Large dairies lift filled block moulds off a stack, carry them to the next station and turn them over to empty them. By hand this is heavy, wet work close to open food. They need a six-axis robot arm in a hygienic cover, with its stand and a gripper for their moulds. Dairies buy by tender as part of a whole line, and their own fitters look after it for years. So the arm must open for service on site and take standard tools.

The room is cool, wet with whey, and foamed and rinsed daily. Nothing may drip onto the curd. If power or air fails, neither arm nor mould may fall. The control cabinet stands apart.

The moulds exist already: 830 long, 970 wide and 485 high. Each 830 side has a groove 362 x 22, about 20 deep, centred 378 from the end that faces the arm.

The maker machines, fabricates and assembles in its own halls. It buys castings, forgings, mouldings, rubber, textiles, heat treatment, drives and electronics from regular suppliers.

| Need | Target or limit |
|---|---|
| Volume | 200 a year |
| Payload close to the tool flange, gripper included | 240 kg |
| Filled mould | 100 kg |
| Reach, vertical axis to wrist centre | at least 2,450 mm |
| Turn about the vertical axis | at least ±165° |
| Speed of the three main axes | at least 75°/s |
| Half turn of a filled mould | 1.5 s at most |
| Repeatability | ±0.5 mm |
| Arm's foot above the floor | at least 850 mm |
| Space for the standing parts | 2,300 x 2,000 mm |
| Mass of the bare arm / of everything | 1,500 / 8,000 kg at most |
| Supply | 400 V three-phase, 22 kW; air at 6 bar |
| Protection | IP65 |
| Tool face | ISO 9409-1-160-6-M10 |

---

**What the mould asks of the arm**

Two load cases matter. The first is 240 kg close to the flange with the arm stretched. The second is a 100 kg mould in a gripper long enough to hold it, which I put at 80 kg.

For reach I set the shoulder axis 500 ahead of the vertical axis, the link at 1,250 and the forearm at 980, with the wrist line 55 below the elbow. That gives 500 + 1,250 + √(980² + 55²) = 2,732 mm. The flange lies 280 beyond the wrist centre.

Stretched level, the payload alone asks 240 x 9.81 x 2.51 = 5.9 kN m of the shoulder. I estimate another 5.3 for link, forearm and wrist. A 190 square servomotor with 27 N m at stall, geared 215:1, holds about 4.6 kN m continuously once a fifth is lost in the gears. A second motor or a much larger reducer would add mass and heat inside a closed cover. I hang a gas-loaded cylinder between column and link arm instead.

- It pulls with 17 MPa on π/4 x (63² − 40²) = 1,860 mm², or 31.6 kN.
- With the link level its lever is 200 mm. The 229 mm of extra stroke squeezes the 1.5 l of gas by a factor of 1.4, so it gives 8.8 kN m and leaves 2.4 for the motor.
- With the link upright it gives nothing. The level forearm then asks 240 x 9.81 x 1.26 = 3.0 kN m for the payload and about 0.5 for itself, still under 4.6.

The elbow sees the same 3.5 kN m and gets the same 215:1 from a shorter motor. Gravity puts no torque on the vertical axis. About 3,750 kg m² of stretched arm against 12 kN m of peak torque reaches full speed in half a second. At 3,000 rpm the ratios of 210 and 215 give 86 and 84°/s.

**A wrist without motors**

Motors at the wrist would be simple. Three of 13 kg there, rather than behind the elbow, would cost the elbow 39 x 9.81 x 1.42 = 540 N m. So they stand in a row at the forearm's rear and drive three concentric shafts. The outer one turns the forearm's roll axis, A4, through a reducer of 180:1 in the wrist's root. From the other two, spiral mitre gears and belts, all 1:1, take the motion through the fork's two arms to reducers of 165:1 for the bend, A5, and 100:1 for the flange, A6. The price is coupled axes, which the controller must untangle.

The central shaft is 20 across. On plain supports 735 apart it would whirl at about 4,500 rpm, against 3,000 in use. Two needle bushes at each end hold it more stiffly.

With the gripper's centre 0.53 m and the mould's 0.84 m from the wrist, A5 holds 9.81 x (80 x 0.53 + 100 x 0.84) = 1.24 kN m, and a little more for the hand itself. A4 holds the same when the wrist is bent square. Both are rated at 1.2 and peak near 3, so this is the tightest place in the arm.

Every joint turns on its cycloidal reducer's own pair of preloaded angular bearings, which saves a separate bearing and its seat. Only A5 has one more, a ball bearing on a trunnion in the fork's far arm. Each motor has a brake that closes without power.

**Keeping the arm clean**

I could seal and smooth the arm itself. Every motor plug, harness loop and screw head would then face foam each day. A cloth cover leaves far fewer places to seal and lets me use a plain cast arm.

One jacket fixed at both ends would be wrung: at ±165° a hem of 864 radius travels 2.5 m. So the drum is clamped to a ring that turns with the column on eight acetal sliders, and the boot runs free on a ring at the hand. Round the link arm the trunk lies in three layers, which pay out about 1,360 behind and 1,600 in front. The forearm's hood hangs on a sprung hose carriage with 400 of travel; I estimate that a full wrist bend needs 280.

A regulator keeps about 5 mbar inside, so leaks blow outward. Two 6 mm drains pass about 60 l/min. They must not be made larger, because this air shares its hose with the gripper. The pressure lifts the drum with 500 Pa x π x 0.864² = 1.17 kN, which the sliders' hooks hold down.

Four stays carry the fixed ring. Each is 8 mm plate, 392 long and 40 deep at the root. A quarter of an estimated 39 kg plus a 300 N push gives 155 N m, and 155,000 / 2,133 = 73 MPa. The ring is still no step: a person's whole weight could bend it. Fitters on the plinth will tread on it all the same, so here the design misses a need. Under 1,000 N one stay bears (96 + 1,000) x 0.392 = 430 N m, or 201 MPa, close to the steel's yield of about 210. The turning ring, 18 x 5 on edge, bends between sliders 661 apart: even held fast at both, 1,000 x 0.661 / 8 = 83 N m on 270 mm³ gives 306 MPa. Both rings, the sliders between them and the stays have still to be worked out to carry a person before release, and the model doesn't have this yet.

**Holding a mould upside down**

Forks under the mould would lose it in the turn. I clamp it from both sides, with bars 20 high and 30 deep whose chamfered noses seat in the grooves. Air-closed clamps would let go when air fails, so springs close them with 1,400 N and air opens them. At 6 bar two 50 mm pistons with 20 mm rods give 1,980 N against at most 1,700. Halfway through the turn the mould's 981 N pushes on the lower clamp. Its springs alone would give way, since the upper ones push the same way. So a rod lock good for 4,000 N holds each clamp, and the lower arm takes about 1,400 + 490 = 1,890 N.

The arms are open trusses of four 18 x 3 stainless tubes, meant to rinse clean. Two struts tie each arm to the beam against spreading.

**Making 200 a year**

Large hollow bodies at this volume are sand castings with mostly 1.5° of draft, cored and then machined at the seats. Base and column are ductile iron, where mass does little harm. Link arm, forearm and wrist are A356. Steel rings lie under reducer screws that would crush the alloy.

Pinions and wheels are hobbed from 16MnCr5 and case-hardened. Shafts are turned from 42CrMo4 or sawn from ground stock. Flat lids, screw rings and gripper plates are laser-cut. Cloth is cut flat wherever the surface curves one way only; dome, roof and the skirt's back are stretched warm over forms.

Motors, reducers, belts, mitre gears, counterbalance, clamping cylinders and rotary feed-throughs are bought. The concrete plinth is poured on site.

**Lines through the joints, and service**

Motor and resolver cables rise on the vertical axis with 1,590 free between clamps, so ±185° twists them by 116° a metre. Those of the upper four motors then loop past shoulder and elbow. The gripper's hose and signal cable cross A4 in a rotary feed-through, A5 in one free bow, and A6 in a swivel.

Assembly runs upward: base, column and first reducer as one unit on the plinth, then link arm, forearm, fork, shafts and hand. The counterbalance is pinned in with the link upright, where it gives no moment. Charged, it would still pull with 31.6 kN, so its oil block carries a gauge and a drain valve with a coupling for a hand pump. The pump isn't in the parts list yet, and must come with the arm. With the link upright, fitters let the oil off until the gauge shows no pressure before they fit or draw a pin, and pump it up to 170 bar afterwards. The gas stays shut in its accumulators. Harness, cover and gripper follow. Zips round the drum and down the dome's back open the cover. The rear belts are tensioned through a hatch.

**Check**

- Payload 240 kg: met at the flange for moving it, by estimate. The elbow holds 3.5 kN m, and the shoulder about 4.1 with the link fully back, against 4.6 rated. A5 holds about 0.7 of its 1.2. These ratings are for low speed; at full speed, which is run only for seconds, the motors give two thirds of them without end. Heat under the closed cover lowers them too, so holding without end isn't shown until the temperature there is worked out.
- Filled mould 100 kg: met for moving it, well within peak torque. Missed for holding it without end in the worst pose, where 1.24 kN m and the hand's own weight are over the 1.2 that A4 and A5 are rated for. So the controller shuts the brakes in every wait over 5 s, and motor heating in the cycle is to be tested.
- Reach: met, 2,732 mm against 2,450. Turn: met, ±185° against ±165°. Main speeds: met, 84°/s at the slowest against 75.
- Half turn: met by calculation. 180° at 180°/s with 0.2 s of ramp takes 1.2 s of the 1.5 allowed. About 30 kg m² x 15.7 rad/s², with 0.2 kN m for the mould's off-centre weight, asks 0.7 kN m. The motor's rotor, about 23 kg m² through 100:1, adds 0.4: 1.1 against a peak of 1.9.
- Repeatability: to be tested.
- Foot height: met, 950 mm against 850. Space: met, 2,059 x 1,776 mm over skirt and plinth plate, within 2,300 x 2,000.
- Mass: met on estimates, 1,270 kg of 1,500 for the arm and 6,920 kg of 8,000 in all.
- Supply: the motors' nameplates add up to 23.8 kW. Staying within 22 kW is to be tested: at peak torque and full speed the vertical axis alone would draw 12 kN m x 1.5 rad/s / 0.8 = 22.5 kW. So the controller limits the motors' total draw to the supply, which costs some acceleration. Air at 6 bar has 280 N to spare for opening the clamps; whether that covers friction and pressure drop is to be tested.
- IP65: to be tested on the inflated cover.
- Daily foam: to be tested. The swivel's hub is bare aluminium, which alkaline foam attacks; it must be coated or stainless.
- Tool face: met, with five extra threads.
- Power or air failure: springs and rod locks hold the mould. The brakes' torque isn't specified yet: at rest they need 4,100 / 215 = 19 N m at the shoulder, 16 at the elbow and about 8 at the wrist, and more to stop a moving arm. All this is to be proved on the first arm.
- Dripping: the cover drains behind the plinth, away from the curd; to be tested. How water on the outside of cover and gripper is kept off open moulds must be worked out.
- Volume: the processes suit 200 a year; the suppliers' capacity is to be confirmed.
- Service on site: missed where fitters tread on the cover's rings. These, their sliders and their stays aren't made to carry a person yet. Screws and plugs take standard hexagon keys and sockets; the counterbalance needs its pump.

Two more weak spots remain. At the ends of A2, A3 and A5 the cloth must fold or be drawn along by the metal, which I have only worked out from lengths. Its pull and wear there must follow before release. The end buffers are meant to bear peak torque and a blow at hand-guided speed, but must be changed after one at full speed. The shoulder's 14 kN m puts 47 kN on one sleeve, and its strength is still to be calculated. A closed base would shut in the buffer under the column, so the base's rim has a gap 110 wide on the right. With A1 at +90° the buffer stands in it, and fitters prise it off its post and draw it out without lifting the arm off. The buffer is 55 high, just as much as lies between post and deck, so the gap's floor is milled 3 into the deck.

design.py (build123d, millimetres) builds the pieces and their assembly, and ends with product, the parts list, where each made piece names the folder of its shop programs. Its other words: bodies: what moves as one, the first standing still; joins: how the copies of a body hold; joints: a tree, each at 0 in the pose drawn; stops: copies that meet at the end of a range; loops: pins that close a linkage; couples: gears, screws, belts and cables; followers: pushed along until they touch; springs: their two ends; order: each copy with the way it comes from, and how far; show: about six seconds of the product at work; stands: false if it is held, hung or bolted down; mounted: what a wall, door or bench holds; along: threaded on before the wire is fixed; pushed: stays until it is moved on; slings: cloth or cord fast to two bodies; yearly: how many are made in a year; spec: the ratings, loads, sizes and flows of such a product; drives: what moves each axis; tools: tool points with their payload; harnesses: wires and cables with their ends, holds and runs, cut to length. Part 1 of 7:

FILE: design.py
"""Six-axis heavy arm in a hygienic cover, with its plinth and its gripper for block moulds."""

import math
from collections import namedtuple
from functools import cache

from build123d import *


Bolts = namedtuple("Bolts", "count d circle length")
Bearing = namedtuple("Bearing", "bore d width")
Motor = namedtuple("Motor", "square corner length cap flange spigot bolts shaft shaft_length kg")
Reducer = namedtuple("Reducer", "d spigot sunk flange case height carrier hub case_bolts output_bolts tail ratio kg")
Mitre = namedtuple("Mitre", "teeth face back bore hub hand")
Belt = namedtuple("Belt", "teeth span length roller")

PITCH = {3: 0.5, 5: 0.8, 6: 1, 8: 1.25, 10: 1.5, 12: 1.75, 14: 1.5, 16: 2, 24: 3}  # M14 is the oil plugs' fine thread
CLEAR = {3: 3.4, 5: 5.5, 6: 6.6, 8: 9, 10: 11, 12: 13.5, 16: 17.5, 24: 26}
DRAFT, LEAD = 1.5, 0.8
PLAY, SNUG, TIGHT, SHRUNK = 0.04, 0.012, 0.03, 0.08  # what a spigot is under size; the interference of a bearing on its k5 and N7 seats, of a keyed hub, and of a warmed one
PILOT_OVER = 0.1  # what a pilot bore is over size
DIAMOND_RELIEF = 0.12  # a diamond pin's lands, a fifth of its diameter wide, are this much under size, which frees 0.3 either way along the line to its fellow
CORD, CORD_ROOM = 2.5, 2  # an O-ring lies under each spigot that holds oil back, squeezed by a fifth
WASHERS = {6: (6.4, 12, 1.6), 8: (8.4, 16, 1.6), 12: (13, 24, 2.5), 16: (17, 30, 3), 24: (25, 44, 4)}  # ISO 7089

# Axes
MOUNT_Z = 950
A2_X, A2_Z = 500, 1020
LINK, DROP, FOREARM, HAND = 1250, 55, 980, 280
PLINTH_TURN = A5_POSE = 45

# Plinth
PLINTH_W, PLINTH_CUT = 1606, 392
TILE, TILE_JOINT, TILE_BED, TILE_T = 105, 8, 4, 3
PLATE_W, PLATE_CUT = 1664, 408
PLATE_T = 20  # the thickest stainless plate that the laser cuts
PLINTH_H = MOUNT_Z - PLATE_T
ANCHORS = Bolts(16, 16, 1150, 60)

# Base
BASE_H, BASE_TOP_R, BASE_R, BASE_WALL = 544, 436, 448, 10
FLARE_R, FLARE_H = 500, 135
PAD_W, PAD_R, PAD_H = 300, 520, 45
FOOT_BOLT, FOOT_BOLT_R, FOOT_BOLT_SIDE, WASHER_Z, WASHER_SEAT_W = 24, 486, 105, 43, 320  # a 36 mm socket passes the box pads
FOOT_PIN, FOOT_PIN_R = 20, 492
DECK_Z, DECK_T, DECK_D, DECK_HOLE, DECK_WEB = 405, 35, 430, 240, 14
RIBS, RIB_T, RIB_Z, RIB_HOOP = 8, 10, 300, (370, 394)  # ribs run under the deck from a hoop to the wall
HAND_HOLE, HAND_HOLE_Z, HAND_LID_D, HAND_LID_T, HAND_LID_BOLTS = 130, 158, 166, 3, Bolts(4, 6, 150, 12)  # one under each box
BOX_R, BOX_Z, BOX_PAD_W, BOX_PAD_H, BOX_HOLE = 456, 345, 210, 530, 80
BOX_W, BOX_H, BOX_DEPTH, BOX_WALL, BOX_FLOOR, BOX_LID_T = 300, 200, 130, 7, 10, 6
BOX_HOOD = [(0, 40, 40), (76, 40, 39), (82, 20, 28), (108, 19, 27), (BOX_DEPTH - 6, 0, 10), (BOX_DEPTH, 0, 10)]  # its stepped top: depth, rise, chamfer of the corners
BOX_ANGLES = (180, 90)
BOX_SCREWS, BOX_LID_SCREWS = (180, 110), (276, 176)
GASKET_T, GASKET_ROOM, EARTH_SCREW = 2, WASHERS[6][2], (-60, 0)  # washers in the gasket's holes stop the lid
BASE_CLAMP_R, BASE_CLAMP_Z, BASE_CLAMP_T = 267, 180, 18
LOOP_Z = 175  # the cable set turns about this height inside the base, and rises along A1
BASE_EARTH, LINK_EARTH, EARTH_BOSS_D = (-32, 140), (50, 595), 28  # earth screws, on faces that are left bare
NOTCH_W, NOTCH_H, NOTCH_T, NOTCH_Z, NOTCH_SCREWS = 70, 50, 28, 515, 44

# End stops. The buffers stop an axis from hand-guided speed and bear its drive's peak torque; after a blow at full speed they are changed
BUFFER_D, BUFFER_H, STOP_POST_D, STOP_SPIGOT, STOP_SPIGOT_L, STOP_BOSS_D = 80, 55, 50, 45, 54, 84
A1_BUFFER_R, A2_BUFFER_R, A2_BUFFER_ANGLE, A3_BUFFER_R, A3_BUFFER_ANGLE = 332, 300, 206, 290, 18
BUFFER_WAY = (110, 3)  # width of the gap in the base's rim by which the column's buffer is changed, and its depth in the deck
A1_RANGE, DRAG_HORN, DRAG_PLAY = 185, (24, 36, 96), 0.2  # the column pushes the drag stop to either end of its curved guide
DRAG_TRAVEL = round(A1_RANGE + 1 - 180 + math.degrees(math.asin((BUFFER_D + DRAG_HORN[1]) / 2 / A1_BUFFER_R)))
DRAG_FOOT_W, DRAG_FOOT_H, DRAG_FOOT_ANGLE, DRAG_GUIDE_W, DRAG_GUIDE_H, DRAG_SUNK = 44, 32, 6.5, 100, 44, 13
DRAG_GUIDE_ANGLE, DRAG_SCREW_SIDE = DRAG_TRAVEL + DRAG_FOOT_ANGLE, 36
A3_LUG_R, A3_LUG_W, A3_LUG_H = 205, 308, 110
A5_BUFFER_R, A5_BUFFER_D, A5_BUFFER_H, A5_BUFFER_STUD, A5_BUFFER_GAP = 222, 36, 15, 12, 2

# Mastering: on A1 to A5 a gauge pin finds a notch, on A6 two notches line up
GAUGE_THREAD, GAUGE_REACH, NOTCH_DEPTH, NOTCH_L = 16, 46, 3, 20  # the reach runs from the cartridge's seat to the notched face
GAUGE_R, A2_GAUGE_R, A3_GAUGE_R, A4_GAUGE_R, A5_GAUGE_R, GAUGE_EAR = 470, 228, 240, 165, 112, 36
A4_NOTCH_X, A4_NOTCH_Y, A4_NOTCH_NOSE, A4_EAR_T, MARK_DEPTH = 581, 150, 25, 24, 1

# Motors and reducers; a reducer's tail lists its input shaft's steps, (diameter, length)
MAIN_MOTOR = Motor(190, 250, 465, 35, 20, 180, Bolts(4, 12, 215, 35), 38, 76, 31)
ELBOW_MOTOR = MAIN_MOTOR._replace(length=385, kg=26)
WRIST_MOTOR = Motor(150, 195, 215, 18, 14, 130, Bolts(4, 10, 165, 30), 24, 46, 13)
MOTOR_SPIGOT, MOTOR_WALL, GEAR_ROOM = 4, 25, 102
MOTOR_RECESS = (70, 3)  # a main motor's shaft shoulder stands proud of its end shield, and the pinion bears on it alone
SOCKET_SIDE, SOCKET_OUT, SOCKET_BACK = 32, 26, 50
REDUCER_1 = Reducer(520, 420, 40, 45, 95, 110, 380, 110, Bolts(24, 16, 475, 70), Bolts(18, 16, 310, 60), ((100 + SHRUNK, 52),), 54, 125)
REDUCER_2 = Reducer(395, 330, 60, 40, 85, 100, 290, 46, Bolts(24, 16, 364, 65), Bolts(18, 16, 235, 80), ((32, 52),), 129, 102)
REDUCER_3 = Reducer(325, 270, 45, 32, 70, 85, 240, 46, Bolts(24, 12, 298, 55), Bolts(16, 16, 190, 70), ((45, 165), (40, 18), (32, 52)), 129, 57)
REDUCER_4 = Reducer(250, 200, 35, 25, 52, 65, 170, 78, Bolts(16, 10, 226, 45), Bolts(12, 12, 116, 55), (), 180, 20)
REDUCER_5 = Reducer(204, 165, 22, 16, 38, 48, 140, 36, Bolts(16, 8, 186, 30), Bolts(12, 10, 112, 40), (), 165, 12)
REDUCER_6 = Reducer(189, 150, 22, 16, 36, 48, 128, 46, Bolts(16, 8, 171, 30), Bolts(10, 10, 76, 30), ((46, 56), (40, 80), (20, 22)), 100, 10)
SCREW_RINGS = {REDUCER_2: (40, 8), REDUCER_3: (38, 8), REDUCER_4: (24, 3), REDUCER_5: (24, 4)}  # width and thickness; steel rings spread the output screws' load on light alloy
CENTRE_TUBE, CENTRE_BORE = 70, 62
CENTRE_SEAL, ELBOW_SEAL, SEAL_OVERSIZE = Bearing(CENTRE_TUBE, 90, 10), Bearing(45, 62, 8), 0.2
LINER_BORE, LINER_L, LINER_LIP = 54, 24, 8  # a flared bush in each end of the centre tube
LINER_BARB, LINER_BARB_IN = 0.3, 18  # its barb snaps into a groove of the tube
PLUG_D = 14
A3_PORT_R, A3_SUMP_R, PLUG_ROOM = 55, 104, 24  # under the head lid, the upper port fills the A3 reducer to its level, and its oil is drawn off through the lower

# Spur stages of A1 to A3
MODULE, BACKLASH = 2.5, 0.15
PINION_TEETH, WHEEL_TEETH, CENTRE_TEETH = 27, 45, 105
PINION_L, PINION_FACE, PINION_HUB = 78, 36, 56
WHEEL_L, WHEEL_FACE, WHEEL_BORE, WHEEL_HUB, CENTRE_WHEEL_BORE, CENTRE_HUB = 54, 32, 32, 52, 100, 130
GEAR_KEY, WRIST_MOTOR_KEY, KEY_STANDS, END_WASHER = 10, 8, 3, (13.5, 44, 4)
MOTOR_OFFSET = MODULE * (PINION_TEETH + WHEEL_TEETH) / 2
A1_MOTOR_OFFSET, A1_MOTOR_ANGLE = MODULE * (PINION_TEETH + CENTRE_TEETH) / 2, 130

# Column; the sweep's rows run up its slope to A2: place, underside, top, half width, fullness
COLUMN_Z, COLUMN_R, COLUMN_TOP, COLUMN_FLOOR, COLUMN_WALL, COLUMN_SIDE = 550, 438, 586, 571, 8, 215
SWEEP_SLOPE = 35
SWEEP_ROWS = [(-900, -190, 105, 170, 2.2), (-790, -245, 175, 295, 2.2), (-640, -278, 226, 376, 2.2), (-450, -283, 263, 406, 2.3), (-230, -278, 274, 385, 2.7), (0, -268, 268, 335, 3.6)]
BOWL_X, BOWL_R, BOWL_FOOT_R, BOWL_BELLY, BOWL_TOP = -85, 362, 305, 850, 940
WELL_X, WELL_Y, WELL_D = -75, 90, 410
POCKET_X, POCKET_D = 455, 370
SHROUD_D, A2_SEAT = 510, 130
LIFT_X, LIFT_Z, LIFT_PAD, LIFT_HOLES, LIFT_THREAD = 480, 1250, (200, 70), [(-68, 90), (68, 90)], 16
REAR_BOSS_X, REAR_BOSS_Z, REAR_BOSS_D, REAR_BOSS_W = -392, 690, 116, 150
PASSAGE_Y, PASSAGE_Z, PASSAGE_D = -105, 940, 110  # cable way from the well to the A2 motor
WINDOW_X, WINDOW_Z, WINDOW_D = 285, 690, 110  # core window and cable way
COLUMN_CLAMP_R, COLUMN_CLAMP_ANGLE, STAND_H, STAND_W, STAND_FOOT, STAND_T = 372, 58, 110, 104, 45, 4
A1_MOTOR_Z = COLUMN_Z + REDUCER_1.sunk + GEAR_ROOM
A2_MOTOR_Y = A2_SEAT - REDUCER_2.sunk - GEAR_ROOM

# Counterbalance
PIVOT_X, PIVOT_Z, CRANK_R = -350, 865, 205
PIN_D, PIN_SUNK, PIN_COLLAR_D, PIN_COLLAR, PIN_JOURNAL, EYE_W = 50, 62, 65, 6, 45, 40
PIN_BOSS_Y, PIVOT_BOSS_D, CRANK_BOSS_D = 299, 110, 96
PIN_TAP, PIN_RETAINER_T, PIN_RETAINER_WEB, PIN_RETAINER_ROOM = 28, 14, 5, 66  # the retainer lies flush in the link arm's inner face
BARREL_D, BARREL_L, PISTON_D, ROD_D, ACCUMULATOR_D = 90, 485, 63, 40, 116
CRANK_SLOPE = math.degrees(math.atan2(A2_Z - PIVOT_Z, A2_X - PIVOT_X))
BALANCER_L = math.hypot(A2_Z - PIVOT_Z, A2_X - PIVOT_X) - CRANK_R

# Link arm; rows: height above A2, back, front, half thickness, fullness
LINK_FACE, LINK_MID, LINK_WALL = 222, 340, 18
LINK_ROWS = [(30, -253, 253, 112, 3), (230, -222, 222, 114, 2.8), (450, -188, 188, 112, 2.6), (700, -163, 163, 107, 2.6), (980, -160, 160, 103, 2.6), (LINK, -172, 172, 98, 3)]
FOOT_D, FOOT_Y, FOOT_TOP, FOOT_EDGE, FOOT_POCKET = 510, 275, 456, 90, 306
ROD_RELIEF, CRANK_ROOM = [(45, 0), (-160, 0), (-500, 450), (-500, -400), (45, -400)], 150  # the counterbalance's rod sweeps over the foot's rear
HEAD_D, HEAD_Y, HEAD_FLOOR, HEAD_POCKET, HEAD_RIM = 320, 446, 265, 236, 290
A2_RANGE, OVERRUN, FRONT_LUG_REACH, BACK_LUG_REACH, BACK_LUG_W = [-56, 110], 1.5, 326, 295, 60  # two cast lugs meet the column's buffer just past the ends of A2
FRONT_LUG_ANGLE = A2_BUFFER_ANGLE + A2_RANGE[1] + OVERRUN + math.degrees(math.asin(BUFFER_D / 2 / A2_BUFFER_R))
BACK_LUG_ANGLE = A2_BUFFER_ANGLE + A2_RANGE[0] - OVERRUN - math.degrees(math.asin((BUFFER_D + BACK_LUG_W) / 2 / A2_BUFFER_R))
LINK_CLAMPS, LINK_PAD_Y, LINK_WINDOW = (470, 640), 462, 100
HEAD_LID_BOLTS, HEAD_LID_T = Bolts(6, 6, 268, 12), 3

# Forearm, from the point under A3 on the A4 line; rows: place, underside, top, half width, fullness
ARM_BACK, ARM_FRONT, ARM_WALL, ARM_FLANGE, ARM_FLANGE_D = -310, 270, 12, 30, 326
ARM_ROWS = [(ARM_BACK, -243, 243, 112, 5), (-190, -232, 240, 135, 4.4), (-50, -178, 222, 152, 3.2), (100, -150, 188, 152, 2.4), (190, -146, 158, 148, 2.1), (255, -144, 144, 144, 2)]
ARM_MOUTH, ARM_THROAT, ARM_SPIGOT = (130, 436), 190, 200
BULKHEAD_X, BULKHEAD_T = -150, 26
ELBOW_D, A3_SEAT = 370, 145
HATCH_X, HATCH_Y, HATCH, HATCH_LID, HATCH_LID_T = -240, 142, (60, 250), (96, 286), 3  # the rear belts are tensioned through it
HATCH_SCREWS = [(x, z) for x in (-39, 39) for z in (-115, 0, 115)]
SIDE_BOSSES, SIDE_BOSS_D, SIDE_BOSS_Y = [(-280, -190), (-280, 190)], 40, -122
A3_MOTOR_Y, GEAR_COVER_X, GEAR_COVER_D, GEAR_ROOM_D = -185, -60, 304, 244
GEAR_COVER_BOLTS = Bolts(8, 8, 276, 30)
MOTOR_PLATE, MOTOR_PLATE_T, MOTOR_ROW = (224, 486), 20, 160
MOTOR_PLATE_SCREWS = [(side * 89, z) for side in (-1, 1) for z in (-150, -50, 50, 150)]
MOTOR_PLATE_DOWELS, JACKS = [(-89, -100), (89, 100)], [(0, -MOTOR_ROW), (0, MOTOR_ROW)]
ROOT_D, ROOT_FRONT, ROOT_FLANGE, ROOT_BOLTS = 276, 588, 22, Bolts(16, 12, 302, 45)
A4_SEAT, A4_RANGE = 565, [-440, 260]
GUARD_W, GUARD_H, GUARD_LEG, GUARD_T, GUARD_SCREW = 245, 212, 120, 6, (45, 80)

# Wrist, from its centre, with A5 upright
FORK_BACK, FORK_NECK_D, FORK_HOLLOW_D, FORK_GAP, FORK_FLOOR, FORK_TOP = -356, 200, 266, 110, 132, 152
FORK_ROWS = [(-330, -146, 146, 146, 2), (-312, -146, 146, 166, 2.1), (-288, -146, 146, 180, 2.25), (-240, -144, 144, 189, 2.5), (-150, -137, 137, 196, 2.7), (-70, -129, 129, 198, 2.7),
             (0, -124, 124, 198, 2.7), (40, -118, 118, 195, 2.7), (75, -102, 102, 182, 2.7), (100, -81, 81, 161, 2.7), (118, -56, 56, 130, 2.7), (128, -30, 30, 92, 2.7)]
THROAT_R, THROAT_SIDE, LID_POCKET_R = 80, 113, 24  # the gap's walls sweep into the arms, this far from the nose's axis at the ends of A5
BEVEL_FACE, BEVEL_FLOOR, BEVEL_ROOM_D, BEVEL_LID_D, BEVEL_LID_T, BEVEL_LID_SCREWS = -198, -314, 144, 164, 6, (76, 164)
A5_APEX, A6_APEX, A5_RANGE = -248, -232, 125
CROSS_SEAT, CROSS_LIP = 84, 38
A5_LAND_D, A5_LAND_H, A5_DOWEL_R = 148, 2, 36  # the milled land inside the upper arm, on which the A5 reducer is dowelled
TORQUE_PIN, TORQUE_PIN_L, TORQUE_PIN_R, TORQUE_LUG = 10, 60, 116, 24  # it keeps the swivel's ring from turning with A6
BELT_ROOM, LID_RIM, LID_ROOM_H, LID_WALL, LID_GRIP = (47, 76), 20, 20, 7, 8
RETAINER_D, RETAINER_HOLE, RETAINER_T, RETAINER_BOLTS = 74, 40, 3, Bolts(3, 5, 61, 12)
TRUNNION_D, TRUNNION_FLANGE, TRUNNION_BOLTS = 125, 8, Bolts(6, 6, 106, 20)
SWING_R, SWING_H, NOSE_D, NOSE_X, A6_SEAT, NOSE_BEARING_X = 116, 107, 210, 246, 206, 110
TOOL_D, TOOL_T, TOOL_PILOT, TOOL_PILOT_DEPTH, TOOL_BOLTS, TOOL_PIN = 200, 30, 100, 15, Bolts(12, 10, 160, 80), 10  # ISO 9409-1-160-6-M10, with five more holes

# The collar at the fork's root is a rotary feed-through: it takes the gripper's air and signals across A4, so that no line is wound round the wrist
FEED_BACK, FEED_SHOULDER, FEED_FRONT, FEED_NECK_R, FEED_HUB_R, FEED_R = 601, 624, 648, 120, 116, 146
FEED_ANGLE, FEED_IN_R, FEED_OUT_R, FEED_OUT_X, FEED_PORT_PITCH, FEED_BLOCK = 25, 163, 176, 657, 22, (44, 26)  # its ports lie on the far side
COLLAR_PIN_R, COLLAR_PIN_SUNK = 131, 14
FEED_LUG_R, FEED_LUG, FEED_LUG_H = 110, (12, 27.5), 9

# Wrist transmission
B6204, B6208, B6012, B6016 = Bearing(20, 47, 14), Bearing(40, 80, 18), Bearing(60, 95, 18), Bearing(80, 125, 22)
HK2020, HK4020, AXK2035 = Bearing(20, 26, 20), Bearing(40, 47, 20), Bearing(20, 35, 4)
SHAFT_D, COLLAR_D, TUBE_WALL = 20, 26, 8
TUBE_SEAL, FORK_SEAL, CROSS_SEAL, FORK_WAY = Bearing(20, 26, 4), Bearing(40, 68, 8), Bearing(COLLAR_D, 47, 7), 63  # every shaft that leaves a mitre gears' room is sealed
REAR_RETAINER_EAR, REAR_RETAINER_RIM, REAR_RETAINER_HOLES = 8, 6.5, [(-54, 0), (54, 0)]
REAR_RETAINER_TURNS = (15, 0, 90)  # clear of the A3 gear room's wall
DRAW_SCREW, DRAW_SUNK = (6, 100), 2  # it draws the A5 input shaft's collar on to the reducer's input
KEY, KEY_L = 6, 20  # DIN 6885 for the 20 shafts; the tubes carry the same torque, their walls take no deeper seat, and their hubs are broached to suit
BELT_PITCH, BELT_W, PULLEY_W, REAR_TEETH, FORK_TEETH = 8, 20, 28, 34, 28
A4_PULLEY_X, A5_PULLEY_X, FORK_PULLEY_Z = -182, -220, 140
BELT_BACK, ROLLER_D, ROLLER_HUB, ROLLER_THROW, ROLLER_L, LONG_ROLLER_L, ROLLER_SUNK = 2.3, 72, 28, 3, 36, 74, 10
# A belt is longer than its pulleys need, so that it goes on slack; it is taut with the roller's middle this far off the line of centres
REAR_BELT = Belt(REAR_TEETH, MOTOR_ROW, 608, 47.3)
FORK_BELTS = {A5_APEX: Belt(FORK_TEETH, A5_APEX, 744, 19.8), A6_APEX: Belt(FORK_TEETH, A6_APEX, 712, 21.8)}
SET_SCREW_L, SET_SCREW_Z = 8, 18
COUPLING_X, COUPLING_L, SHAFT_BACK = -318, 78, -276
MITRE_MODULE, MITRE_SPIRAL, SHIM = 3, 35, 0.5  # shims are picked to give each pair its backlash
TUBE_MITRE, CROSS_MITRE = Mitre(30, 16, 66, 40, 52, 1), Mitre(30, 16, 66, 20, 44, -1)
END_MITRE, SMALL_MITRE = Mitre(20, 12, 48, 20, 40, 1), Mitre(20, 12, 48, 20, 40, -1)
TUBE_END, CLIP_SEAT, CLIP_T, CLIP_GROOVE, END_MITRE_FRONT = 36.5, 42, 1.75, (37.5, 1.85), 26  # from the apex; the circlip and its groove are DIN 471
GEAR_WASHER, SHAFT_COLLAR = (6.4, 25, 2), Bearing(SHAFT_D, 32, 14)
A4_SHAFT_L = A4_SEAT - A4_PULLEY_X
A5_SHAFT_L = FOREARM + A5_APEX - TUBE_END - A5_PULLEY_X
A6_SHAFT_L = FOREARM + A6_APEX - END_MITRE_FRONT - SHAFT_BACK
BUSH_IN, BUSH_SEAT = TUBE_SEAL.width + 1, 100  # two bushes stand apart in each end of the tube: the A6 shaft whirls at 6400 rpm, and runs at 3000
TUBE_BUSHES = [BUSH_IN, BUSH_SEAT - HK2020.width, A5_SHAFT_L - BUSH_SEAT, A5_SHAFT_L - BUSH_IN - HK2020.width]
JACK_SEAT = FORK_FLOOR - CROSS_SEAT
JACK_SHAFT_L = BULKHEAD_X + JACK_SEAT - SHAFT_BACK
A5_CROSS_END, A6_CROSS_END, STUB_END = 38, 24, 80
A5_INPUT_FLOOR = REDUCER_5.height - FORK_GAP + STUB_END - 1
KEY_IN = 13  # from a shaft's end to the middle of its key
JACK_KEYS = (KEY_IN, A5_PULLEY_X + KEY_IN - SHAFT_BACK, A4_PULLEY_X + KEY_IN - SHAFT_BACK)

# Hose guide, from the underside of its plate above A3
GUIDE_Z, GUIDE_SLOPE, GUIDE_T = 300, 4, 8
POSTS_X, POST_D, POST_H = (-205, 160), 44, 66
GUIDE_BACK, GUIDE_FRONT, END_W, END_H, END_T = -545, 315, 130, 165, 25
RAIL_D, RAIL_SIDE, RAIL_Z, CARRIAGE_X, CARRIAGE_T = 20, 42, 148, -280, 56
HOSE_D, HOSE_Z, HOSE_BACK, COLLAR_X, HOSE_COLLAR_D, HOSE_END_X, GLAND_L = 45, 76, CARRIAGE_X, 520, 110, 835, 80
HOSE_GRIP = HOSE_D - 1
HOSE_SOCKET, HOSE_FLANGE_D, HOSE_FLANGE_T, CUFF_L = 60, 96, 26, 20
CARRIAGE_TRAVEL, RAIL_BUSH = 400, Bearing(RAIL_D, 23, 50)  # the hose carries the cover's hood, and follows it forward as the wrist bends
CARRIAGE_RIM, GLAND_GRIP, NIPPLE_L = 5, 18, 20
SPRING_WIRE, SPRING_D, SPRING_COILS, SPRING_FREE = 1.8, 27, 50, 710  # the two springs draw the hood back with 40 to 130 N
HOLDER_BORE, HOLDER_D, HOLDER_L, HOLDER_STUD = 12, 30, 24, 12
WRIST_HOLDER_X, WRIST_HOLDER_H, WRIST_HOLDER_TILT = 176, 44, 30
HOLDER_H, LID_HOLDER_X, LID_HOLDER_Z, APRON_HOLDER = 21, -150, 40, (355, 70)
VALVE_Y, VALVE_BACK, VALVE_SCREWS = -115, -520, (-480, -100)
VALVE_FRONT, VALVE_AXIS = 300, 50
VALVE_PORTS = [(26, 16), (-26, 16), (28, 74)]  # socket and air from the base, and the cover's air
VALVE_OUTLETS = [(11, VALVE_AXIS), (-11, VALVE_AXIS)]  # socket and air to the gripper
APRON_BACK, APRON_FRONT, APRON_DROP, APRON_W, APRON_T, APRON_BEND = 110, 445, 125, 220, 3, 70
APRON_EDGE = [(APRON_BACK, -40), (265, -78), (370, -78), (400, -APRON_DROP)]  # the lower edge of its cheeks
ARM_CLAMP, ARM_TIE_X, AIR_HOSE = (40, 150), -270, 8
HARNESS_POST_D, BRACKET_T, BRACKET_REACH = 25, 8, 70
TRUNK_D, CONDUIT_D, BUNDLE_D = 40, 45, 32  # the harness through A1, on the link arm and at the elbow
CLAMP_W, CLAMP_L, CLAMP_H, CLAMP_SCREWS = 86, 30, 66, [(0, -33), (0, 33)]
RAIL_L = GUIDE_FRONT - GUIDE_BACK - 2 * END_T

# Converter board and sockets
BOARD, BOARD_T, STANDOFF = (170, 110), 1.6, 12
RESOLVER_PLUGS = [(x, y) for y in (-37, 37) for x in (-30, 0, 30)]
BOARD_HOLES = [(x, y) for x in (-79, 0, 79) for y in (-49, 49)]
POWER_CUTOUT, POWER_SCREWS = (112, 36), (130, 32)  # bulkhead housing of size 24 B
AIR_INLET, VALVE_SOCKET, DATA_SOCKET = (105, -20), (105, 30), (115, 0)

# Cover, heights from the mounting face
CLOTH = 1  # food-grade elastomer on a knit
RING_R, RING_Z, RING_H, FIXED_RING_R, FIXED_RING_Z, FIXED_RING_H, RING_T = 864, 484, 18, 840, 455, 35, 5
SKIRT_TOP, SKIRT_BACK, SKIRT_COLLAR, SKIRT_SEAM = 456, 330, 24, 100  # the seams between front and back lie this many degrees from the front
FLOOR_HOLE, DRAINS, DRAIN_D = 1300, [(-1080, -150), (-1080, 150)], 6
ENTRY_X, ENTRY_CUTOUT, ENTRY_RIM, ENTRY_T = -1010, (70, 130), 20, 18  # the motor lead's hood of size 24 B passes the cut-out
ENTRY_LEADS = {-36: 30, 0: 10, 22: 8, 44: 6}  # place and diameter of motor lead, data lead, air hose and valve lead
DRUM_FOOT, DRUM_TOP, ROOF_RISE = 486, 1040, 320
ROOF_R = (RING_R ** 2 + ROOF_RISE ** 2) / (2 * ROOF_RISE)
ZIP_Z = 640  # below all that the link arm sweeps
TRUNK_X, TRUNK_Y, TRUNK_R = 228, 72, 622  # trunk and dome stand toward the link arm's side
PLEAT_DROP, LAYER = 40, CLOTH + 0.1  # the trunk lies in three layers to this far below the dome, and so pays out 1360 behind and 1600 in front
DOME_X, DOME_Z, DOME_R, DOME_H, DOME_FRONT, DOME_LAP = 280, 2330, 750, 685, 590, 12
DOME_SEAM = 30  # each side of the dome lacks this much of a half, so that it draws off its form
SLEEVE_R, SLEEVE_ROOT, SLEEVE_SLANT, BOOT_R, BOOT_L = 240, 922, 40, 128, 316
BOOT_TAPER = math.asin(SLEEVE_R / math.hypot(BOOT_R, BOOT_L)) - math.atan2(BOOT_R, BOOT_L)
STAYS, STAY_R, STAY_Z = 4, 435, 469
STAY_ROOT_H, STAY_TIP_H, STAY_T = 40, 20, 8  # four tapered stays on edge carry the fixed ring
STAY_FOOT_W, STAY_FOOT_H, STAY_SCREWS = 72, 48, (48, 24)  # an upper and a lower pair of screws take each stay's moment
DRIVER_ANGLE, DRIVER_SCREWS, DRIVER_T, DRIVER_PIN_D, DRIVER_PIN_L = 110, (290, 410), 8, 16, 36
DRIVER_W, DRIVER_KNEE, DRIVER_GAP = 50, 770, 8  # the driver is cranked down until its fork lies this gap over the turning ring
BAND_W, BAND_T, TAPE_W = 9, 0.8, 30
SLIDERS, SLIDER_W, SLIDER_L, SLIDER_Z, SLIDER_PLAY, SLIDER_LIFT, SLIDER_SCREW = 8, 20, 40, 12, 1, 1, (5, 45)  # the rolled rings are trued to this play
LIP_PRELOAD = 1.4  # the ring seal still presses where the turning ring has taken up its play
TRACK_W, TRACK_T = 8, 5  # the sliders hook under a track inside the fixed ring's edge
ZIP_W, ZIP_T = 24, 2
SLEEVE_SEAM_X = -300

# Gripper, from the tool face
SWIVEL_L, WEB_W, WEB_H, WEB_LEG, WEB_T = 90, 1320, 330, 62, 8
SIDE_Y, SIDE_L, SIDE_H, SIDE_Z, CHEEK_T, BEAM_RIB_T = 600, 850, 150, -20, 3, 4
SIDE_W = WEB_W / 2 - SIDE_Y
CHORD_D, CHORD_WALL, BRACE_D, BRACE_RUN = 18, 3, 10, 86  # each arm is an open truss of four tubes
FRAME_T, FRAME_BAR, FRAME_X, BAY, BAYS, SEAT_W, SEAT_T = 4, 10, 97, 108, 3, 23.5, 6
FRAME_END, ROOT_FRAME_END, ROOT_FRAME_T = 13, 20, 8  # the frames between beam and cylinder carry the clamp's side load, and are stouter
STRUT_T, STRUT_W, STRUT_FOOT, STRUT_HEEL, STRUT_TOE = 6, 16, 95, 355, 400  # a strut's foot stands this far inside its arm, and it meets the chord from heel to toe
CHORD_Y, CHORD_Z = (SIDE_H - CHORD_D) / 2, (SIDE_W - CHORD_D) / 2
BRACE_RISE = 2 * CHORD_Y - CHORD_D
BRACE_L, BRACE_ANGLE = math.hypot(BRACE_RUN, BRACE_RISE), math.degrees(math.atan2(BRACE_RUN, BRACE_RISE))
JAW_L, JAW_H, JAW_T, JAW_NOSE, JAW_BITE = 360, 20, 30, 6, 20
JAW_STROKE, JAW_SPARE, YOKE_T = 25, 5, 12  # the pistons have travel to spare when the bars seat, so the springs press on the mould
CYLINDER_L, CYLINDER_W, CYLINDER_T, CYLINDER_BORE, CYLINDER_ROD, CYLINDER_SCREWS = 174, 64, 68, 50, 20, (126, 90)
CYLINDER_CAP, SPRING_ROOM, PISTON_T, CYLINDER_HEAD = 8, 72, 12, 18  # with the stroke they make a body of 140, which passes through its arm; the springs are 60 solid
CYLINDER_BACK = CYLINDER_T - CYLINDER_HEAD - JAW_STROKE - JAW_SPARE - PISTON_T - SPRING_ROOM - CYLINDER_CAP
PISTONS, JAW_HOLES = [(-55, 0), (55, 0)], [(x, 0) for x in (-124, -102, 102, 124)]
JAW_SWITCH, JAW_SWITCH_Z, JAW_SWITCH_SCREW = (12, 32, 8), 40, (0, 10)
MOULD_SWITCH, MOULD_SWITCH_AT, MOULD_SWITCH_SCREWS = (70, 30, 34), (-280, 95), [(-25, 0), (25, 0)]
SWIVEL_R, BOOT_RING_R, BOOT_RING_Z, HUB_SUNK = 125, 118, 16, 28
BEAM_BOLTS, BEAM_PILOT, BEAM_DOWEL_SUNK = Bolts(12, 10, 160, 30), 90, 12
JAW_X, JAW_PLAY = SWIVEL_L + WEB_T + SIDE_L / 2, 1
TEE_W, TEE_H, TEE_Z, TEE_SOCKET = 48, 64, 22, 20  # the hub's outlets for air and switches
TIE_Y, TIE_PITCH = 480, 18  # the bridges that hoses and leads are tied to
SWIVEL_PORTS = [(12, 116, -4), (-12, 116, -4)]  # socket and air inlet in the ring's back
MOULD_X, MOULD_L, MOULD_W, MOULD_H, MOULD_RIBS = 145, 830, 960, 410, 8


# Features that the pieces share. A "face" is a plane whose normal points out of the metal.

HANGING, STANDING = (Align.CENTER, Align.CENTER, Align.MAX), (Align.CENTER, Align.CENTER, Align.MIN)


def facing(way, x=0, y=0, z=0):
    normal = Vector(*(way[1] == axis for axis in "xyz")) * (1 if way[0] == "+" else -1)
    return Plane((x, y, z), (0, 1, 0) if way[1] == "x" else (1, 0, 0), normal)


def polar(r, angle):
    return r * math.cos(math.radians(angle)), r * math.sin(math.radians(angle))


def ring(bolts):
    return [polar(bolts.circle / 2, (k + 0.5) * 360 / bolts.count) for k in range(bolts.count)]


def corners(w, h):
    return [(i * w / 2, j * h / 2) for i in (-1, 1) for j in (-1, 1)]


def places(face, points, lift=0):
    return [Location(face) * Pos(x, y, lift) for x, y in points]


def rod(face, d, depth, mode=Mode.ADD):
    with Locations(face):
        Cylinder(d / 2, depth, align=HANGING, mode=mode)


def boss(face, d, depth, draft=DRAFT, mode=Mode.ADD):
    """Widens by its draft from the face down."""
    with Locations(face):
        Cone(d / 2 + depth * math.tan(math.radians(draft)), d / 2, depth, align=HANGING, mode=mode)


def pad(face, w, h, radius, depth, draft=DRAFT, mode=Mode.ADD):
    """A boss with a rounded rectangle for its top."""
    grow = depth * math.tan(math.radians(draft))
    with BuildSketch(Plane(Location(face))) as top:
        RectangleRounded(w, h, radius)
    with BuildSketch(Plane(Location(face)).offset(-depth)) as foot:
        RectangleRounded(w + 2 * grow, h + 2 * grow, radius + grow)
    loft([top.sketch, foot.sketch], ruled=True, mode=mode)


def block(x0, x1, y0, y1, z0, z1, mode=Mode.ADD):
    with Locations((x0, y0, z0)):
        Box(x1 - x0, y1 - y0, z1 - z0, align=Align.MIN, mode=mode)


def holes(face, points, d, depth):
    with Locations(*places(face, points)):
        Cylinder(d / 2, depth, align=HANGING, mode=Mode.SUBTRACT)


def bore(face, d, depth):
    """A seat with its lead-in chamfer."""
    turned([(0, 0), (d / 2 + LEAD, 0), (d / 2, -LEAD), (d / 2, -depth), (0, -depth)], face, Mode.SUBTRACT)


def pilot(face, d, depth):
    bore(face, d + PILOT_OVER, depth)


def turned(profile, face=Plane.XY, mode=Mode.ADD, radius=0):
    """Revolves points (r, z) about the face's normal."""
    plane = Plane(Location(face))
    with BuildSketch(Plane(plane.origin, plane.x_dir, -plane.y_dir)) as half:
        Polygon(*profile, align=None)
        if radius:
            fillet([v for v in half.vertices() if v.X > 0], radius)
    revolve(half.sketch, Axis(plane.origin, plane.z_dir), mode=mode)


def prism(face, points, depth, radius=0, mode=Mode.ADD):
    with BuildSketch(face) as outline:
        Polygon(*points, align=None)
        if radius:
            fillet(outline.vertices(), radius)
    extrude(outline.sketch, depth, dir=-face.z_dir, mode=mode)


def sleeve_profile(inside, outside, z0, z1, edge=0.5):
    a, b = inside / 2, outside / 2
    rim = [(b - edge, z0), (b, z0 + edge), (b, z1 - edge), (b - edge, z1)]
    return rim + ([(a + edge, z1), (a, z1 - edge), (a, z0 + edge), (a + edge, z0)] if inside else [(0, z1), (0, z0)])


def keyway(d, width, z0, z1):
    block(0, d / 2 + KEY_STANDS + 0.3, -width / 2, width / 2, z0, z1, Mode.SUBTRACT)


def keyway_mouth(d, z, inward):
    """A flare that leads the key in."""
    top = d / 2 + KEY_STANDS + 0.3
    prism(facing("+x", top), [(-KEY / 2 - 2, z), (KEY / 2 + 2, z), (KEY / 2, z + 4 * inward), (-KEY / 2, z + 4 * inward)][::inward], top, mode=Mode.SUBTRACT)


def notch(face, depth=NOTCH_DEPTH):
    """A 90 degree groove along the face's x."""
    with BuildSketch(Plane(Location(face)).offset(1)) as mouth:
        SlotCenterToCenter(NOTCH_L, 2 * depth + 2)
    with BuildSketch(Plane(Location(face)).offset(0.1 - depth)) as root:
        SlotCenterToCenter(NOTCH_L, 0.2)
    loft([mouth.sketch, root.sketch], ruled=True, mode=Mode.SUBTRACT)


def key_shape(d, z, width, length, mode=Mode.ADD):
    """A round-ended key, or its seat, on the +x side of a shaft along z."""
    with BuildSketch(facing("+x", d / 2, 0, z)) as outline:
        SlotOverall(length, width, rotation=90)
    extrude(outline.sketch, KEY_STANDS, both=True, mode=mode)


def pulley_radius(teeth):
    return teeth * BELT_PITCH / (2 * math.pi) - 0.7


def roller_screw(belt):
    return belt.span / 2 + ROLLER_THROW, belt.roller


def tap_depth(bolts, grip):
    return round(bolts.length - grip + 4 * PITCH[bolts.d])


def reducer_seat(face, reducer, shroud=0):
    """Pilot bore and tapped holes for a reducer's case, at the bottom of a shroud."""
    if shroud:
        bore(face.offset(shroud), reducer.d + 3, shroud)
    pilot(face, reducer.spigot, reducer.sunk + CORD_ROOM)
    holes(face, ring(reducer.case_bolts), reducer.case_bolts.d, tap_depth(reducer.case_bolts, reducer.flange))


def motor_seat(face):
    pilot(face, MAIN_MOTOR.spigot, MOTOR_SPIGOT + CORD_ROOM)
    rod(face, 80, MOTOR_WALL + 6, Mode.SUBTRACT)
    holes(face, ring(MAIN_MOTOR.bolts), MAIN_MOTOR.bolts.d, 20)


def section(x, low, high, half, fullness):
    """A full oval across x. Both halves lean in from z = 0, the parting, by the draft."""
    k, mid, edges = (8 * 2 ** (-1 / fullness) - 4) / 3, (low + high) / 2, []
    for edge in (low, high):
        lean = math.copysign(min(k * half * math.tan(math.radians(DRAFT)), (1 - k) * (high - mid)), mid - edge)
        for z in (-half, half):
            edges.append(Edge.make_bezier((x, edge, 0), (x, edge + lean, k * z), (x, mid + k * (edge - mid), z), (x, mid, z)))
    return Wire(edges)


def evenly(rows, count):
    """Rows at even steps, on curves that pass through the given ones and never overshoot them."""
    steps = [math.hypot(b[0] - a[0], max(abs(v - u) for u, v in zip(a[1:4], b[1:4]))) for a, b in zip(rows, rows[1:])]
    rates = [[(v - u) / h for u, v in zip(a, b)] for a, b, h in zip(rows, rows[1:], steps)]
    slopes = [rates[0], *([2 * p * q / (p + q) if p * q > 0 else 0 for p, q in zip(a, b)] for a, b in zip(rates, rates[1:])), rates[-1]]
    for i in range(count):
        s, k = i * sum(steps) / (count - 1), 0
        while k < len(steps) - 1 and s > steps[k]:
            s, k = s - steps[k], k + 1
        t, h = s / steps[k], steps[k]
        yield [(1 - t) ** 2 * ((1 + 2 * t) * a + t * h * p) + t * t * ((3 - 2 * t) * b + (t - 1) * h * q) for a, b, p, q in zip(rows[k], rows[k + 1], slopes[k], slopes[k + 1])]


def flowing(rows, at, wall=0, barrel=False, count=10):
    """A smooth body through rows, or with a wall the room in it. A barrel closes it round the last row's axis."""
    rows = [(x, low + wall, high - wall, half - wall, n) for x, low, high, half, n in rows]
    if barrel:
        x, _, r, half, n = rows[-1]
        for angle in (15, 30, 45, 60, 72, 84):
            across, ahead = polar(r, angle)
            rows.append((x + ahead, -across, across, half * (1 - 0.22 * (angle / 84) ** 2), n))
    return Solid.make_loft([at * section(*row) for row in evenly(rows, 22 if barrel else count)])


# Where the links stand

MOUNT = Pos(0, 0, MOUNT_Z)
SHOULDER = MOUNT * Pos(A2_X, 0, A2_Z)
ARM = SHOULDER * Pos(0, 0, LINK - DROP)
WRIST = ARM * Pos(FOREARM, 0, 0)
SWING = WRIST * Rot(0, 0, A5_POSE)
TOOL = SWING * Pos(HAND, 0, 0)
GUIDE_ON_ARM = Pos(0, 0, GUIDE_Z) * Rot(0, GUIDE_SLOPE, 0)
GUIDE = ARM * GUIDE_ON_ARM

# Faces that two pieces share, each in its link's own frame

SEAT_1, SEAT_2, SEAT_3 = facing("-z", z=COLUMN_Z), facing("+y", A2_X, A2_SEAT, A2_Z), facing("+y", 0, A3_SEAT, DROP)
SEAT_4, SEAT_5, SEAT_6 = facing("+x", A4_SEAT), facing("+z", z=FORK_GAP - REDUCER_5.height), facing("+x", A6_SEAT)
MOTOR_FACE_1 = facing("+z", *polar(A1_MOTOR_OFFSET, A1_MOTOR_ANGLE), A1_MOTOR_Z)
MOTOR_FACE_2 = facing("-y", A2_X - MOTOR_OFFSET, A2_MOTOR_Y, A2_Z)
MOTOR_FACE_3 = facing("-y", -MOTOR_OFFSET, A3_MOTOR_Y, DROP)
GEAR_COVER_FACE = facing("-y", GEAR_COVER_X, A3_MOTOR_Y + MOTOR_WALL, DROP)
ELBOW_BEARING_FACE = facing("-y", 0, A3_MOTOR_Y + GEAR_ROOM, DROP)
ELBOW_SEAL_FACES = (SEAT_3.offset(-REDUCER_3.sunk - CORD_ROOM), ELBOW_BEARING_FACE.offset(-B6208.width))
PIVOT_FACE = facing("+y", PIVOT_X, PIN_BOSS_Y, PIVOT_Z)
CRANK_FACE = facing("+y", -polar(CRANK_R, CRANK_SLOPE)[0], PIN_BOSS_Y, -polar(CRANK_R, CRANK_SLOPE)[1])
CRANK_BACK = facing("-y", CRANK_FACE.origin.X, LINK_FACE, CRANK_FACE.origin.Z)
BUFFER_FACE_2 = facing("+y", A2_X + polar(A2_BUFFER_R, A2_BUFFER_ANGLE)[0], COLUMN_SIDE, A2_Z + polar(A2_BUFFER_R, A2_BUFFER_ANGLE)[1])
BUFFER_FACE_3 = facing("+y", polar(A3_BUFFER_R, A3_BUFFER_ANGLE)[0], COLUMN_SIDE, DROP + polar(A3_BUFFER_R, A3_BUFFER_ANGLE)[1])
HEAD_FACE = facing("+y", 0, HEAD_Y, LINK)
BOX_FACES = [Rot(0, 0, angle) * Location(facing("+x", BOX_R, 0, BOX_Z)) for angle in BOX_ANGLES]
NOTCH_FACE = BOX_FACES[0] * Pos(0, NOTCH_Z - BOX_Z)
HAND_FACES = [face * Pos(0, HAND_HOLE_Z - BOX_Z) for face in BOX_FACES]
BASE_CLAMP_FACE = Location(facing("-x", -BASE_CLAMP_R, 0, BASE_CLAMP_Z)) * Rot(0, 0, 90)
DRAG_FACE, BUFFER_FACE_1 = facing("+z", A1_BUFFER_R, 0, DECK_Z + DECK_T + 8), facing("-z", -A1_BUFFER_R, 0, COLUMN_Z)
A5_BUFFER_FACES = [Rot(0, 0, side * A5_RANGE) * Location(facing(way, A5_BUFFER_R, side * (NOSE_D / 2 + A5_BUFFER_GAP + A5_BUFFER_H))) for side, way in ((1, "-y"), (-1, "+y"))]

HATCH_FACE, SIDE_BOSS_FACE = facing("+y", HATCH_X, HATCH_Y), facing("-y", y=SIDE_BOSS_Y)
NOTCH_2 = Location(facing("+y", A2_X, COLUMN_SIDE, A2_Z - A2_GAUGE_R)) * Rot(0, 0, 90)
NOTCH_3 = Location(facing("-y", 0, LINK_FACE, LINK - A3_GAUGE_R)) * Rot(0, 0, 90)
NOTCH_FACE_4 = Location(facing("+y", A4_NOTCH_X, A4_NOTCH_Y)) * Rot(0, 0, -90)
NOTCH_5 = Pos(0, A5_GAUGE_R, SWING_H) * Rot(0, 0, 90)
NOSE_MARK, FLANGE_MARK = Pos(NOSE_X, 0, NOSE_D / 2), Location(facing("+y", 0, TOOL_D / 2, -TOOL_T)) * Rot(0, 0, 90)
GAUGE_FACE_1, GAUGE_FACE_2 = facing("+z", -GAUGE_R, 0, COLUMN_TOP), facing("+y", 0, COLUMN_SIDE + GAUGE_REACH, -A2_GAUGE_R)
GAUGE_FACE_3 = facing("-y", 0, LINK_FACE - GAUGE_REACH, DROP - A3_GAUGE_R)
GAUGE_FACE_4, GAUGE_FACE_5 = facing("+x", A4_NOTCH_X + NOTCH_H / 2 + A4_NOTCH_NOSE + GAUGE_REACH - FOREARM, A4_GAUGE_R), facing("+z", 0, A5_GAUGE_R, FORK_TOP)
TORQUE_FACE = facing("+x", NOSE_X, 0, -TORQUE_PIN_R)
WRIST_HOLDER_FACE, LID_HOLDER_FACE = facing("+z", WRIST_HOLDER_X, 0, NOSE_D / 2 - 1), facing("+z", LID_HOLDER_X, 0, LID_HOLDER_Z)
COLLAR_PIN_FACE = facing("-x", FORK_ROWS[0][0], 0, -COLLAR_PIN_R)
FEED_INLETS = [Rot(0, 0, FEED_ANGLE) * Location(facing("-z", FEED_IN_R, side * FEED_PORT_PITCH / 2, FEED_BACK - 6)) for side in (-1, 1)]
FEED_OUTLETS = [Rot(0, 0, FEED_ANGLE) * Location(facing("+y", FEED_OUT_R, FEED_BLOCK[1] / 2 + 6, FEED_OUT_X + side * FEED_PORT_PITCH / 2)) for side in (-1, 1)]
BASE_EARTH_FACE, LINK_EARTH_FACE = facing("-x", -BASE_CLAMP_R, *BASE_EARTH), facing("+y", LINK_EARTH[0], LINK_PAD_Y, LINK_EARTH[1])
LIFT_FACE = facing("+z", LIFT_X, 0, LIFT_Z + LIFT_PAD[1] / 2 + 4)
BULKHEAD_SEATS = [seat * Rot(0, 0, turn) for seat, turn in zip(places(facing("-x", BULKHEAD_X), [*JACKS, (0, 0)]), REAR_RETAINER_TURNS)]
FORK_SEAL_FACE = facing("+x", BEVEL_FLOOR - B6208.width)
JAW_SWITCH_FACE = facing("-x", -CYLINDER_L / 2, 0, JAW_SWITCH_Z)
LOOP_SPAN = BASE_CLAMP_R + CLAMP_H / 2
STAND_FACE = Rot(0, 0, COLUMN_CLAMP_ANGLE) * Pos(COLUMN_CLAMP_R, 0, COLUMN_TOP)
LINK_CLAMP_FACES = [Location(facing("+y", 0, LINK_PAD_Y, z)) * Rot(0, 0, -90) for z in LINK_CLAMPS]
POST_FACES = [GUIDE_ON_ARM * Pos(x, 0, -POST_H) for x in POSTS_X]
FOOT_BOLTS = corners(2 * FOOT_BOLT_R, 2 * FOOT_BOLT_SIDE) + corners(2 * FOOT_BOLT_SIDE, 2 * FOOT_BOLT_R)
FOOT_PINS = [(0, -FOOT_PIN_R), (FOOT_PIN_R, 0)]
NOTCH_HOLES = [(-NOTCH_SCREWS / 2, -8), (NOTCH_SCREWS / 2, -8)]
STAND_HOLES = [(STAND_FOOT, -28), (STAND_FOOT, 28)]
STAY_HOLES = corners(*STAY_SCREWS)
STAY_FACES = [Rot(0, 0, (k + 0.5) * 360 / STAYS) * Location(facing("+x", STAY_R, 0, STAY_Z)) for k in range(STAYS)]
DRIVER_FACE, DRIVER_HOLES = Rot(0, 0, DRIVER_ANGLE) * Pos(0, 0, COLUMN_TOP), [(r, 0) for r in DRIVER_SCREWS]
PLUGS_1, PLUGS_2, PLUGS_3 = [(0, -180)], [(90, -125), (90, 125)], [(118, -55), (118, 55)]  # from each main motor's shaft
REAR_ROLLERS = [(REAR_BELT.roller, roller_screw(REAR_BELT)[0] - z) for z in (MOTOR_ROW, 0)]
A5_DOWELS, A6_DOWEL = [(0, -A5_DOWEL_R), (0, A5_DOWEL_R)], [(0, 55)]
A1_DRAIN, A3_PORTS, BEVEL_PLUGS = [(90, 0)], [(0, -A3_PORT_R), (0, A3_PORT_R)], [(-30, -40), (30, 40)]
DRAG_SCREWS = [(x - A1_BUFFER_R, y) for side in (-1, 1) for x, y in (polar(A1_BUFFER_R + side * DRAG_SCREW_SIDE, k * DRAG_TRAVEL) for k in (-1, 0, 1))]
SWING_PLUG_FACES = [Rot(0, 0, 150) * Location(facing("+x", SWING_R - 3, 0, 5)), Rot(0, 0, 90) * Location(facing("+x", SWING_R - 3, 0, 5))]
TOOL_HOLES = [polar(TOOL_BOLTS.circle / 2, 90 + k * 360 / TOOL_BOLTS.count) for k in range(TOOL_BOLTS.count)]  # the first takes the dowel
BEAM_DOWELS = ring(BEAM_BOLTS)[:6:5]  # 150 degrees apart, so that the gripper goes on one way only
BEAM_HOLES = [hole for hole in ring(BEAM_BOLTS) if hole not in BEAM_DOWELS]
END_PLATES_X = (GUIDE_BACK + END_T / 2, GUIDE_FRONT - END_T / 2)
END_FEET = [(x, side * RAIL_SIDE) for x in END_PLATES_X for side in (-1, 1)]
RAILS = [(-RAIL_SIDE, RAIL_Z), (RAIL_SIDE, RAIL_Z)]
GUARD_HOLES = [(GUARD_SCREW[0], side * GUARD_SCREW[1]) for side in (-1, 1)]
LID_SCREWS = [(A5_APEX - BELT_ROOM[0] - LID_RIM / 2 + 1, 0), (BELT_ROOM[1] + LID_RIM / 2 - 1, 0)] + [
    (A5_APEX * share, side * (BELT_ROOM[1] + (BELT_ROOM[0] - BELT_ROOM[1]) * share + LID_RIM / 2 - 1)) for share in (0, 0.45, 0.9) for side in (-1, 1)]


# Castings. Each has its outside, the room that its core leaves, and its machined features.

def flare(inset):
    """The base's flared foot, broken by the four bolt pads."""
    with BuildPart() as part:
        turned([(0, 0), (FLARE_R - inset, 0), (FLARE_R - inset - 1, 24), (BASE_R - inset - 8, FLARE_H), (0, FLARE_H)])
        for w, h in ((PAD_W + 2 * inset, 1200), (1200, PAD_W + 2 * inset)):
            pad(facing("-z"), w - 8, h - 8, 10, FLARE_H, mode=Mode.SUBTRACT)
    return part.part


def drag_track(width, angle, face=Plane.XY):
    """A slot that curves about A1, by the angle to each side of the face's origin."""
    with BuildSketch(face) as track:
        SlotArc(Edge.make_circle(A1_BUFFER_R, Plane((-A1_BUFFER_R, 0, 0)).rotated((0, 0, -angle)), 0, 2 * angle), width)
    return track.sketch


@cache
def base_room():
    deck = DECK_Z + DECK_T
    with BuildPart() as part:
        boss(facing("+z", z=deck - DECK_WEB), 2 * (BASE_TOP_R - BASE_WALL), deck - DECK_WEB)
        add(flare(BASE_WALL + 4))
        boss(facing("-z", z=DECK_Z), DECK_D - 24, DECK_T, 30, Mode.SUBTRACT)
        boss(facing("-z", z=RIB_Z - 4), RIB_HOOP[1], deck - RIB_Z, mode=Mode.SUBTRACT)
        for k in range(RIBS // 2):
            pad(Rot(0, 0, (k + 0.5) * 360 / RIBS) * Location(facing("-z", z=RIB_Z)), 2 * BASE_R, RIB_T, 4, deck - RIB_Z, mode=Mode.SUBTRACT)
        boss(facing("-z", z=RIB_Z - 4), RIB_HOOP[0], DECK_Z - RIB_Z + 4, -DRAFT)
        pad(facing("-z", BASE_CLAMP_T / 2 - BASE_CLAMP_R, 0, BASE_EARTH[1] - 16), BASE_CLAMP_T, CLAMP_W + 8, 4, deck - BASE_EARTH[1] + 16, 0, Mode.SUBTRACT)
        rod(facing("-z", z=DECK_Z), DECK_HOLE, DECK_T + 8)
    return part.part
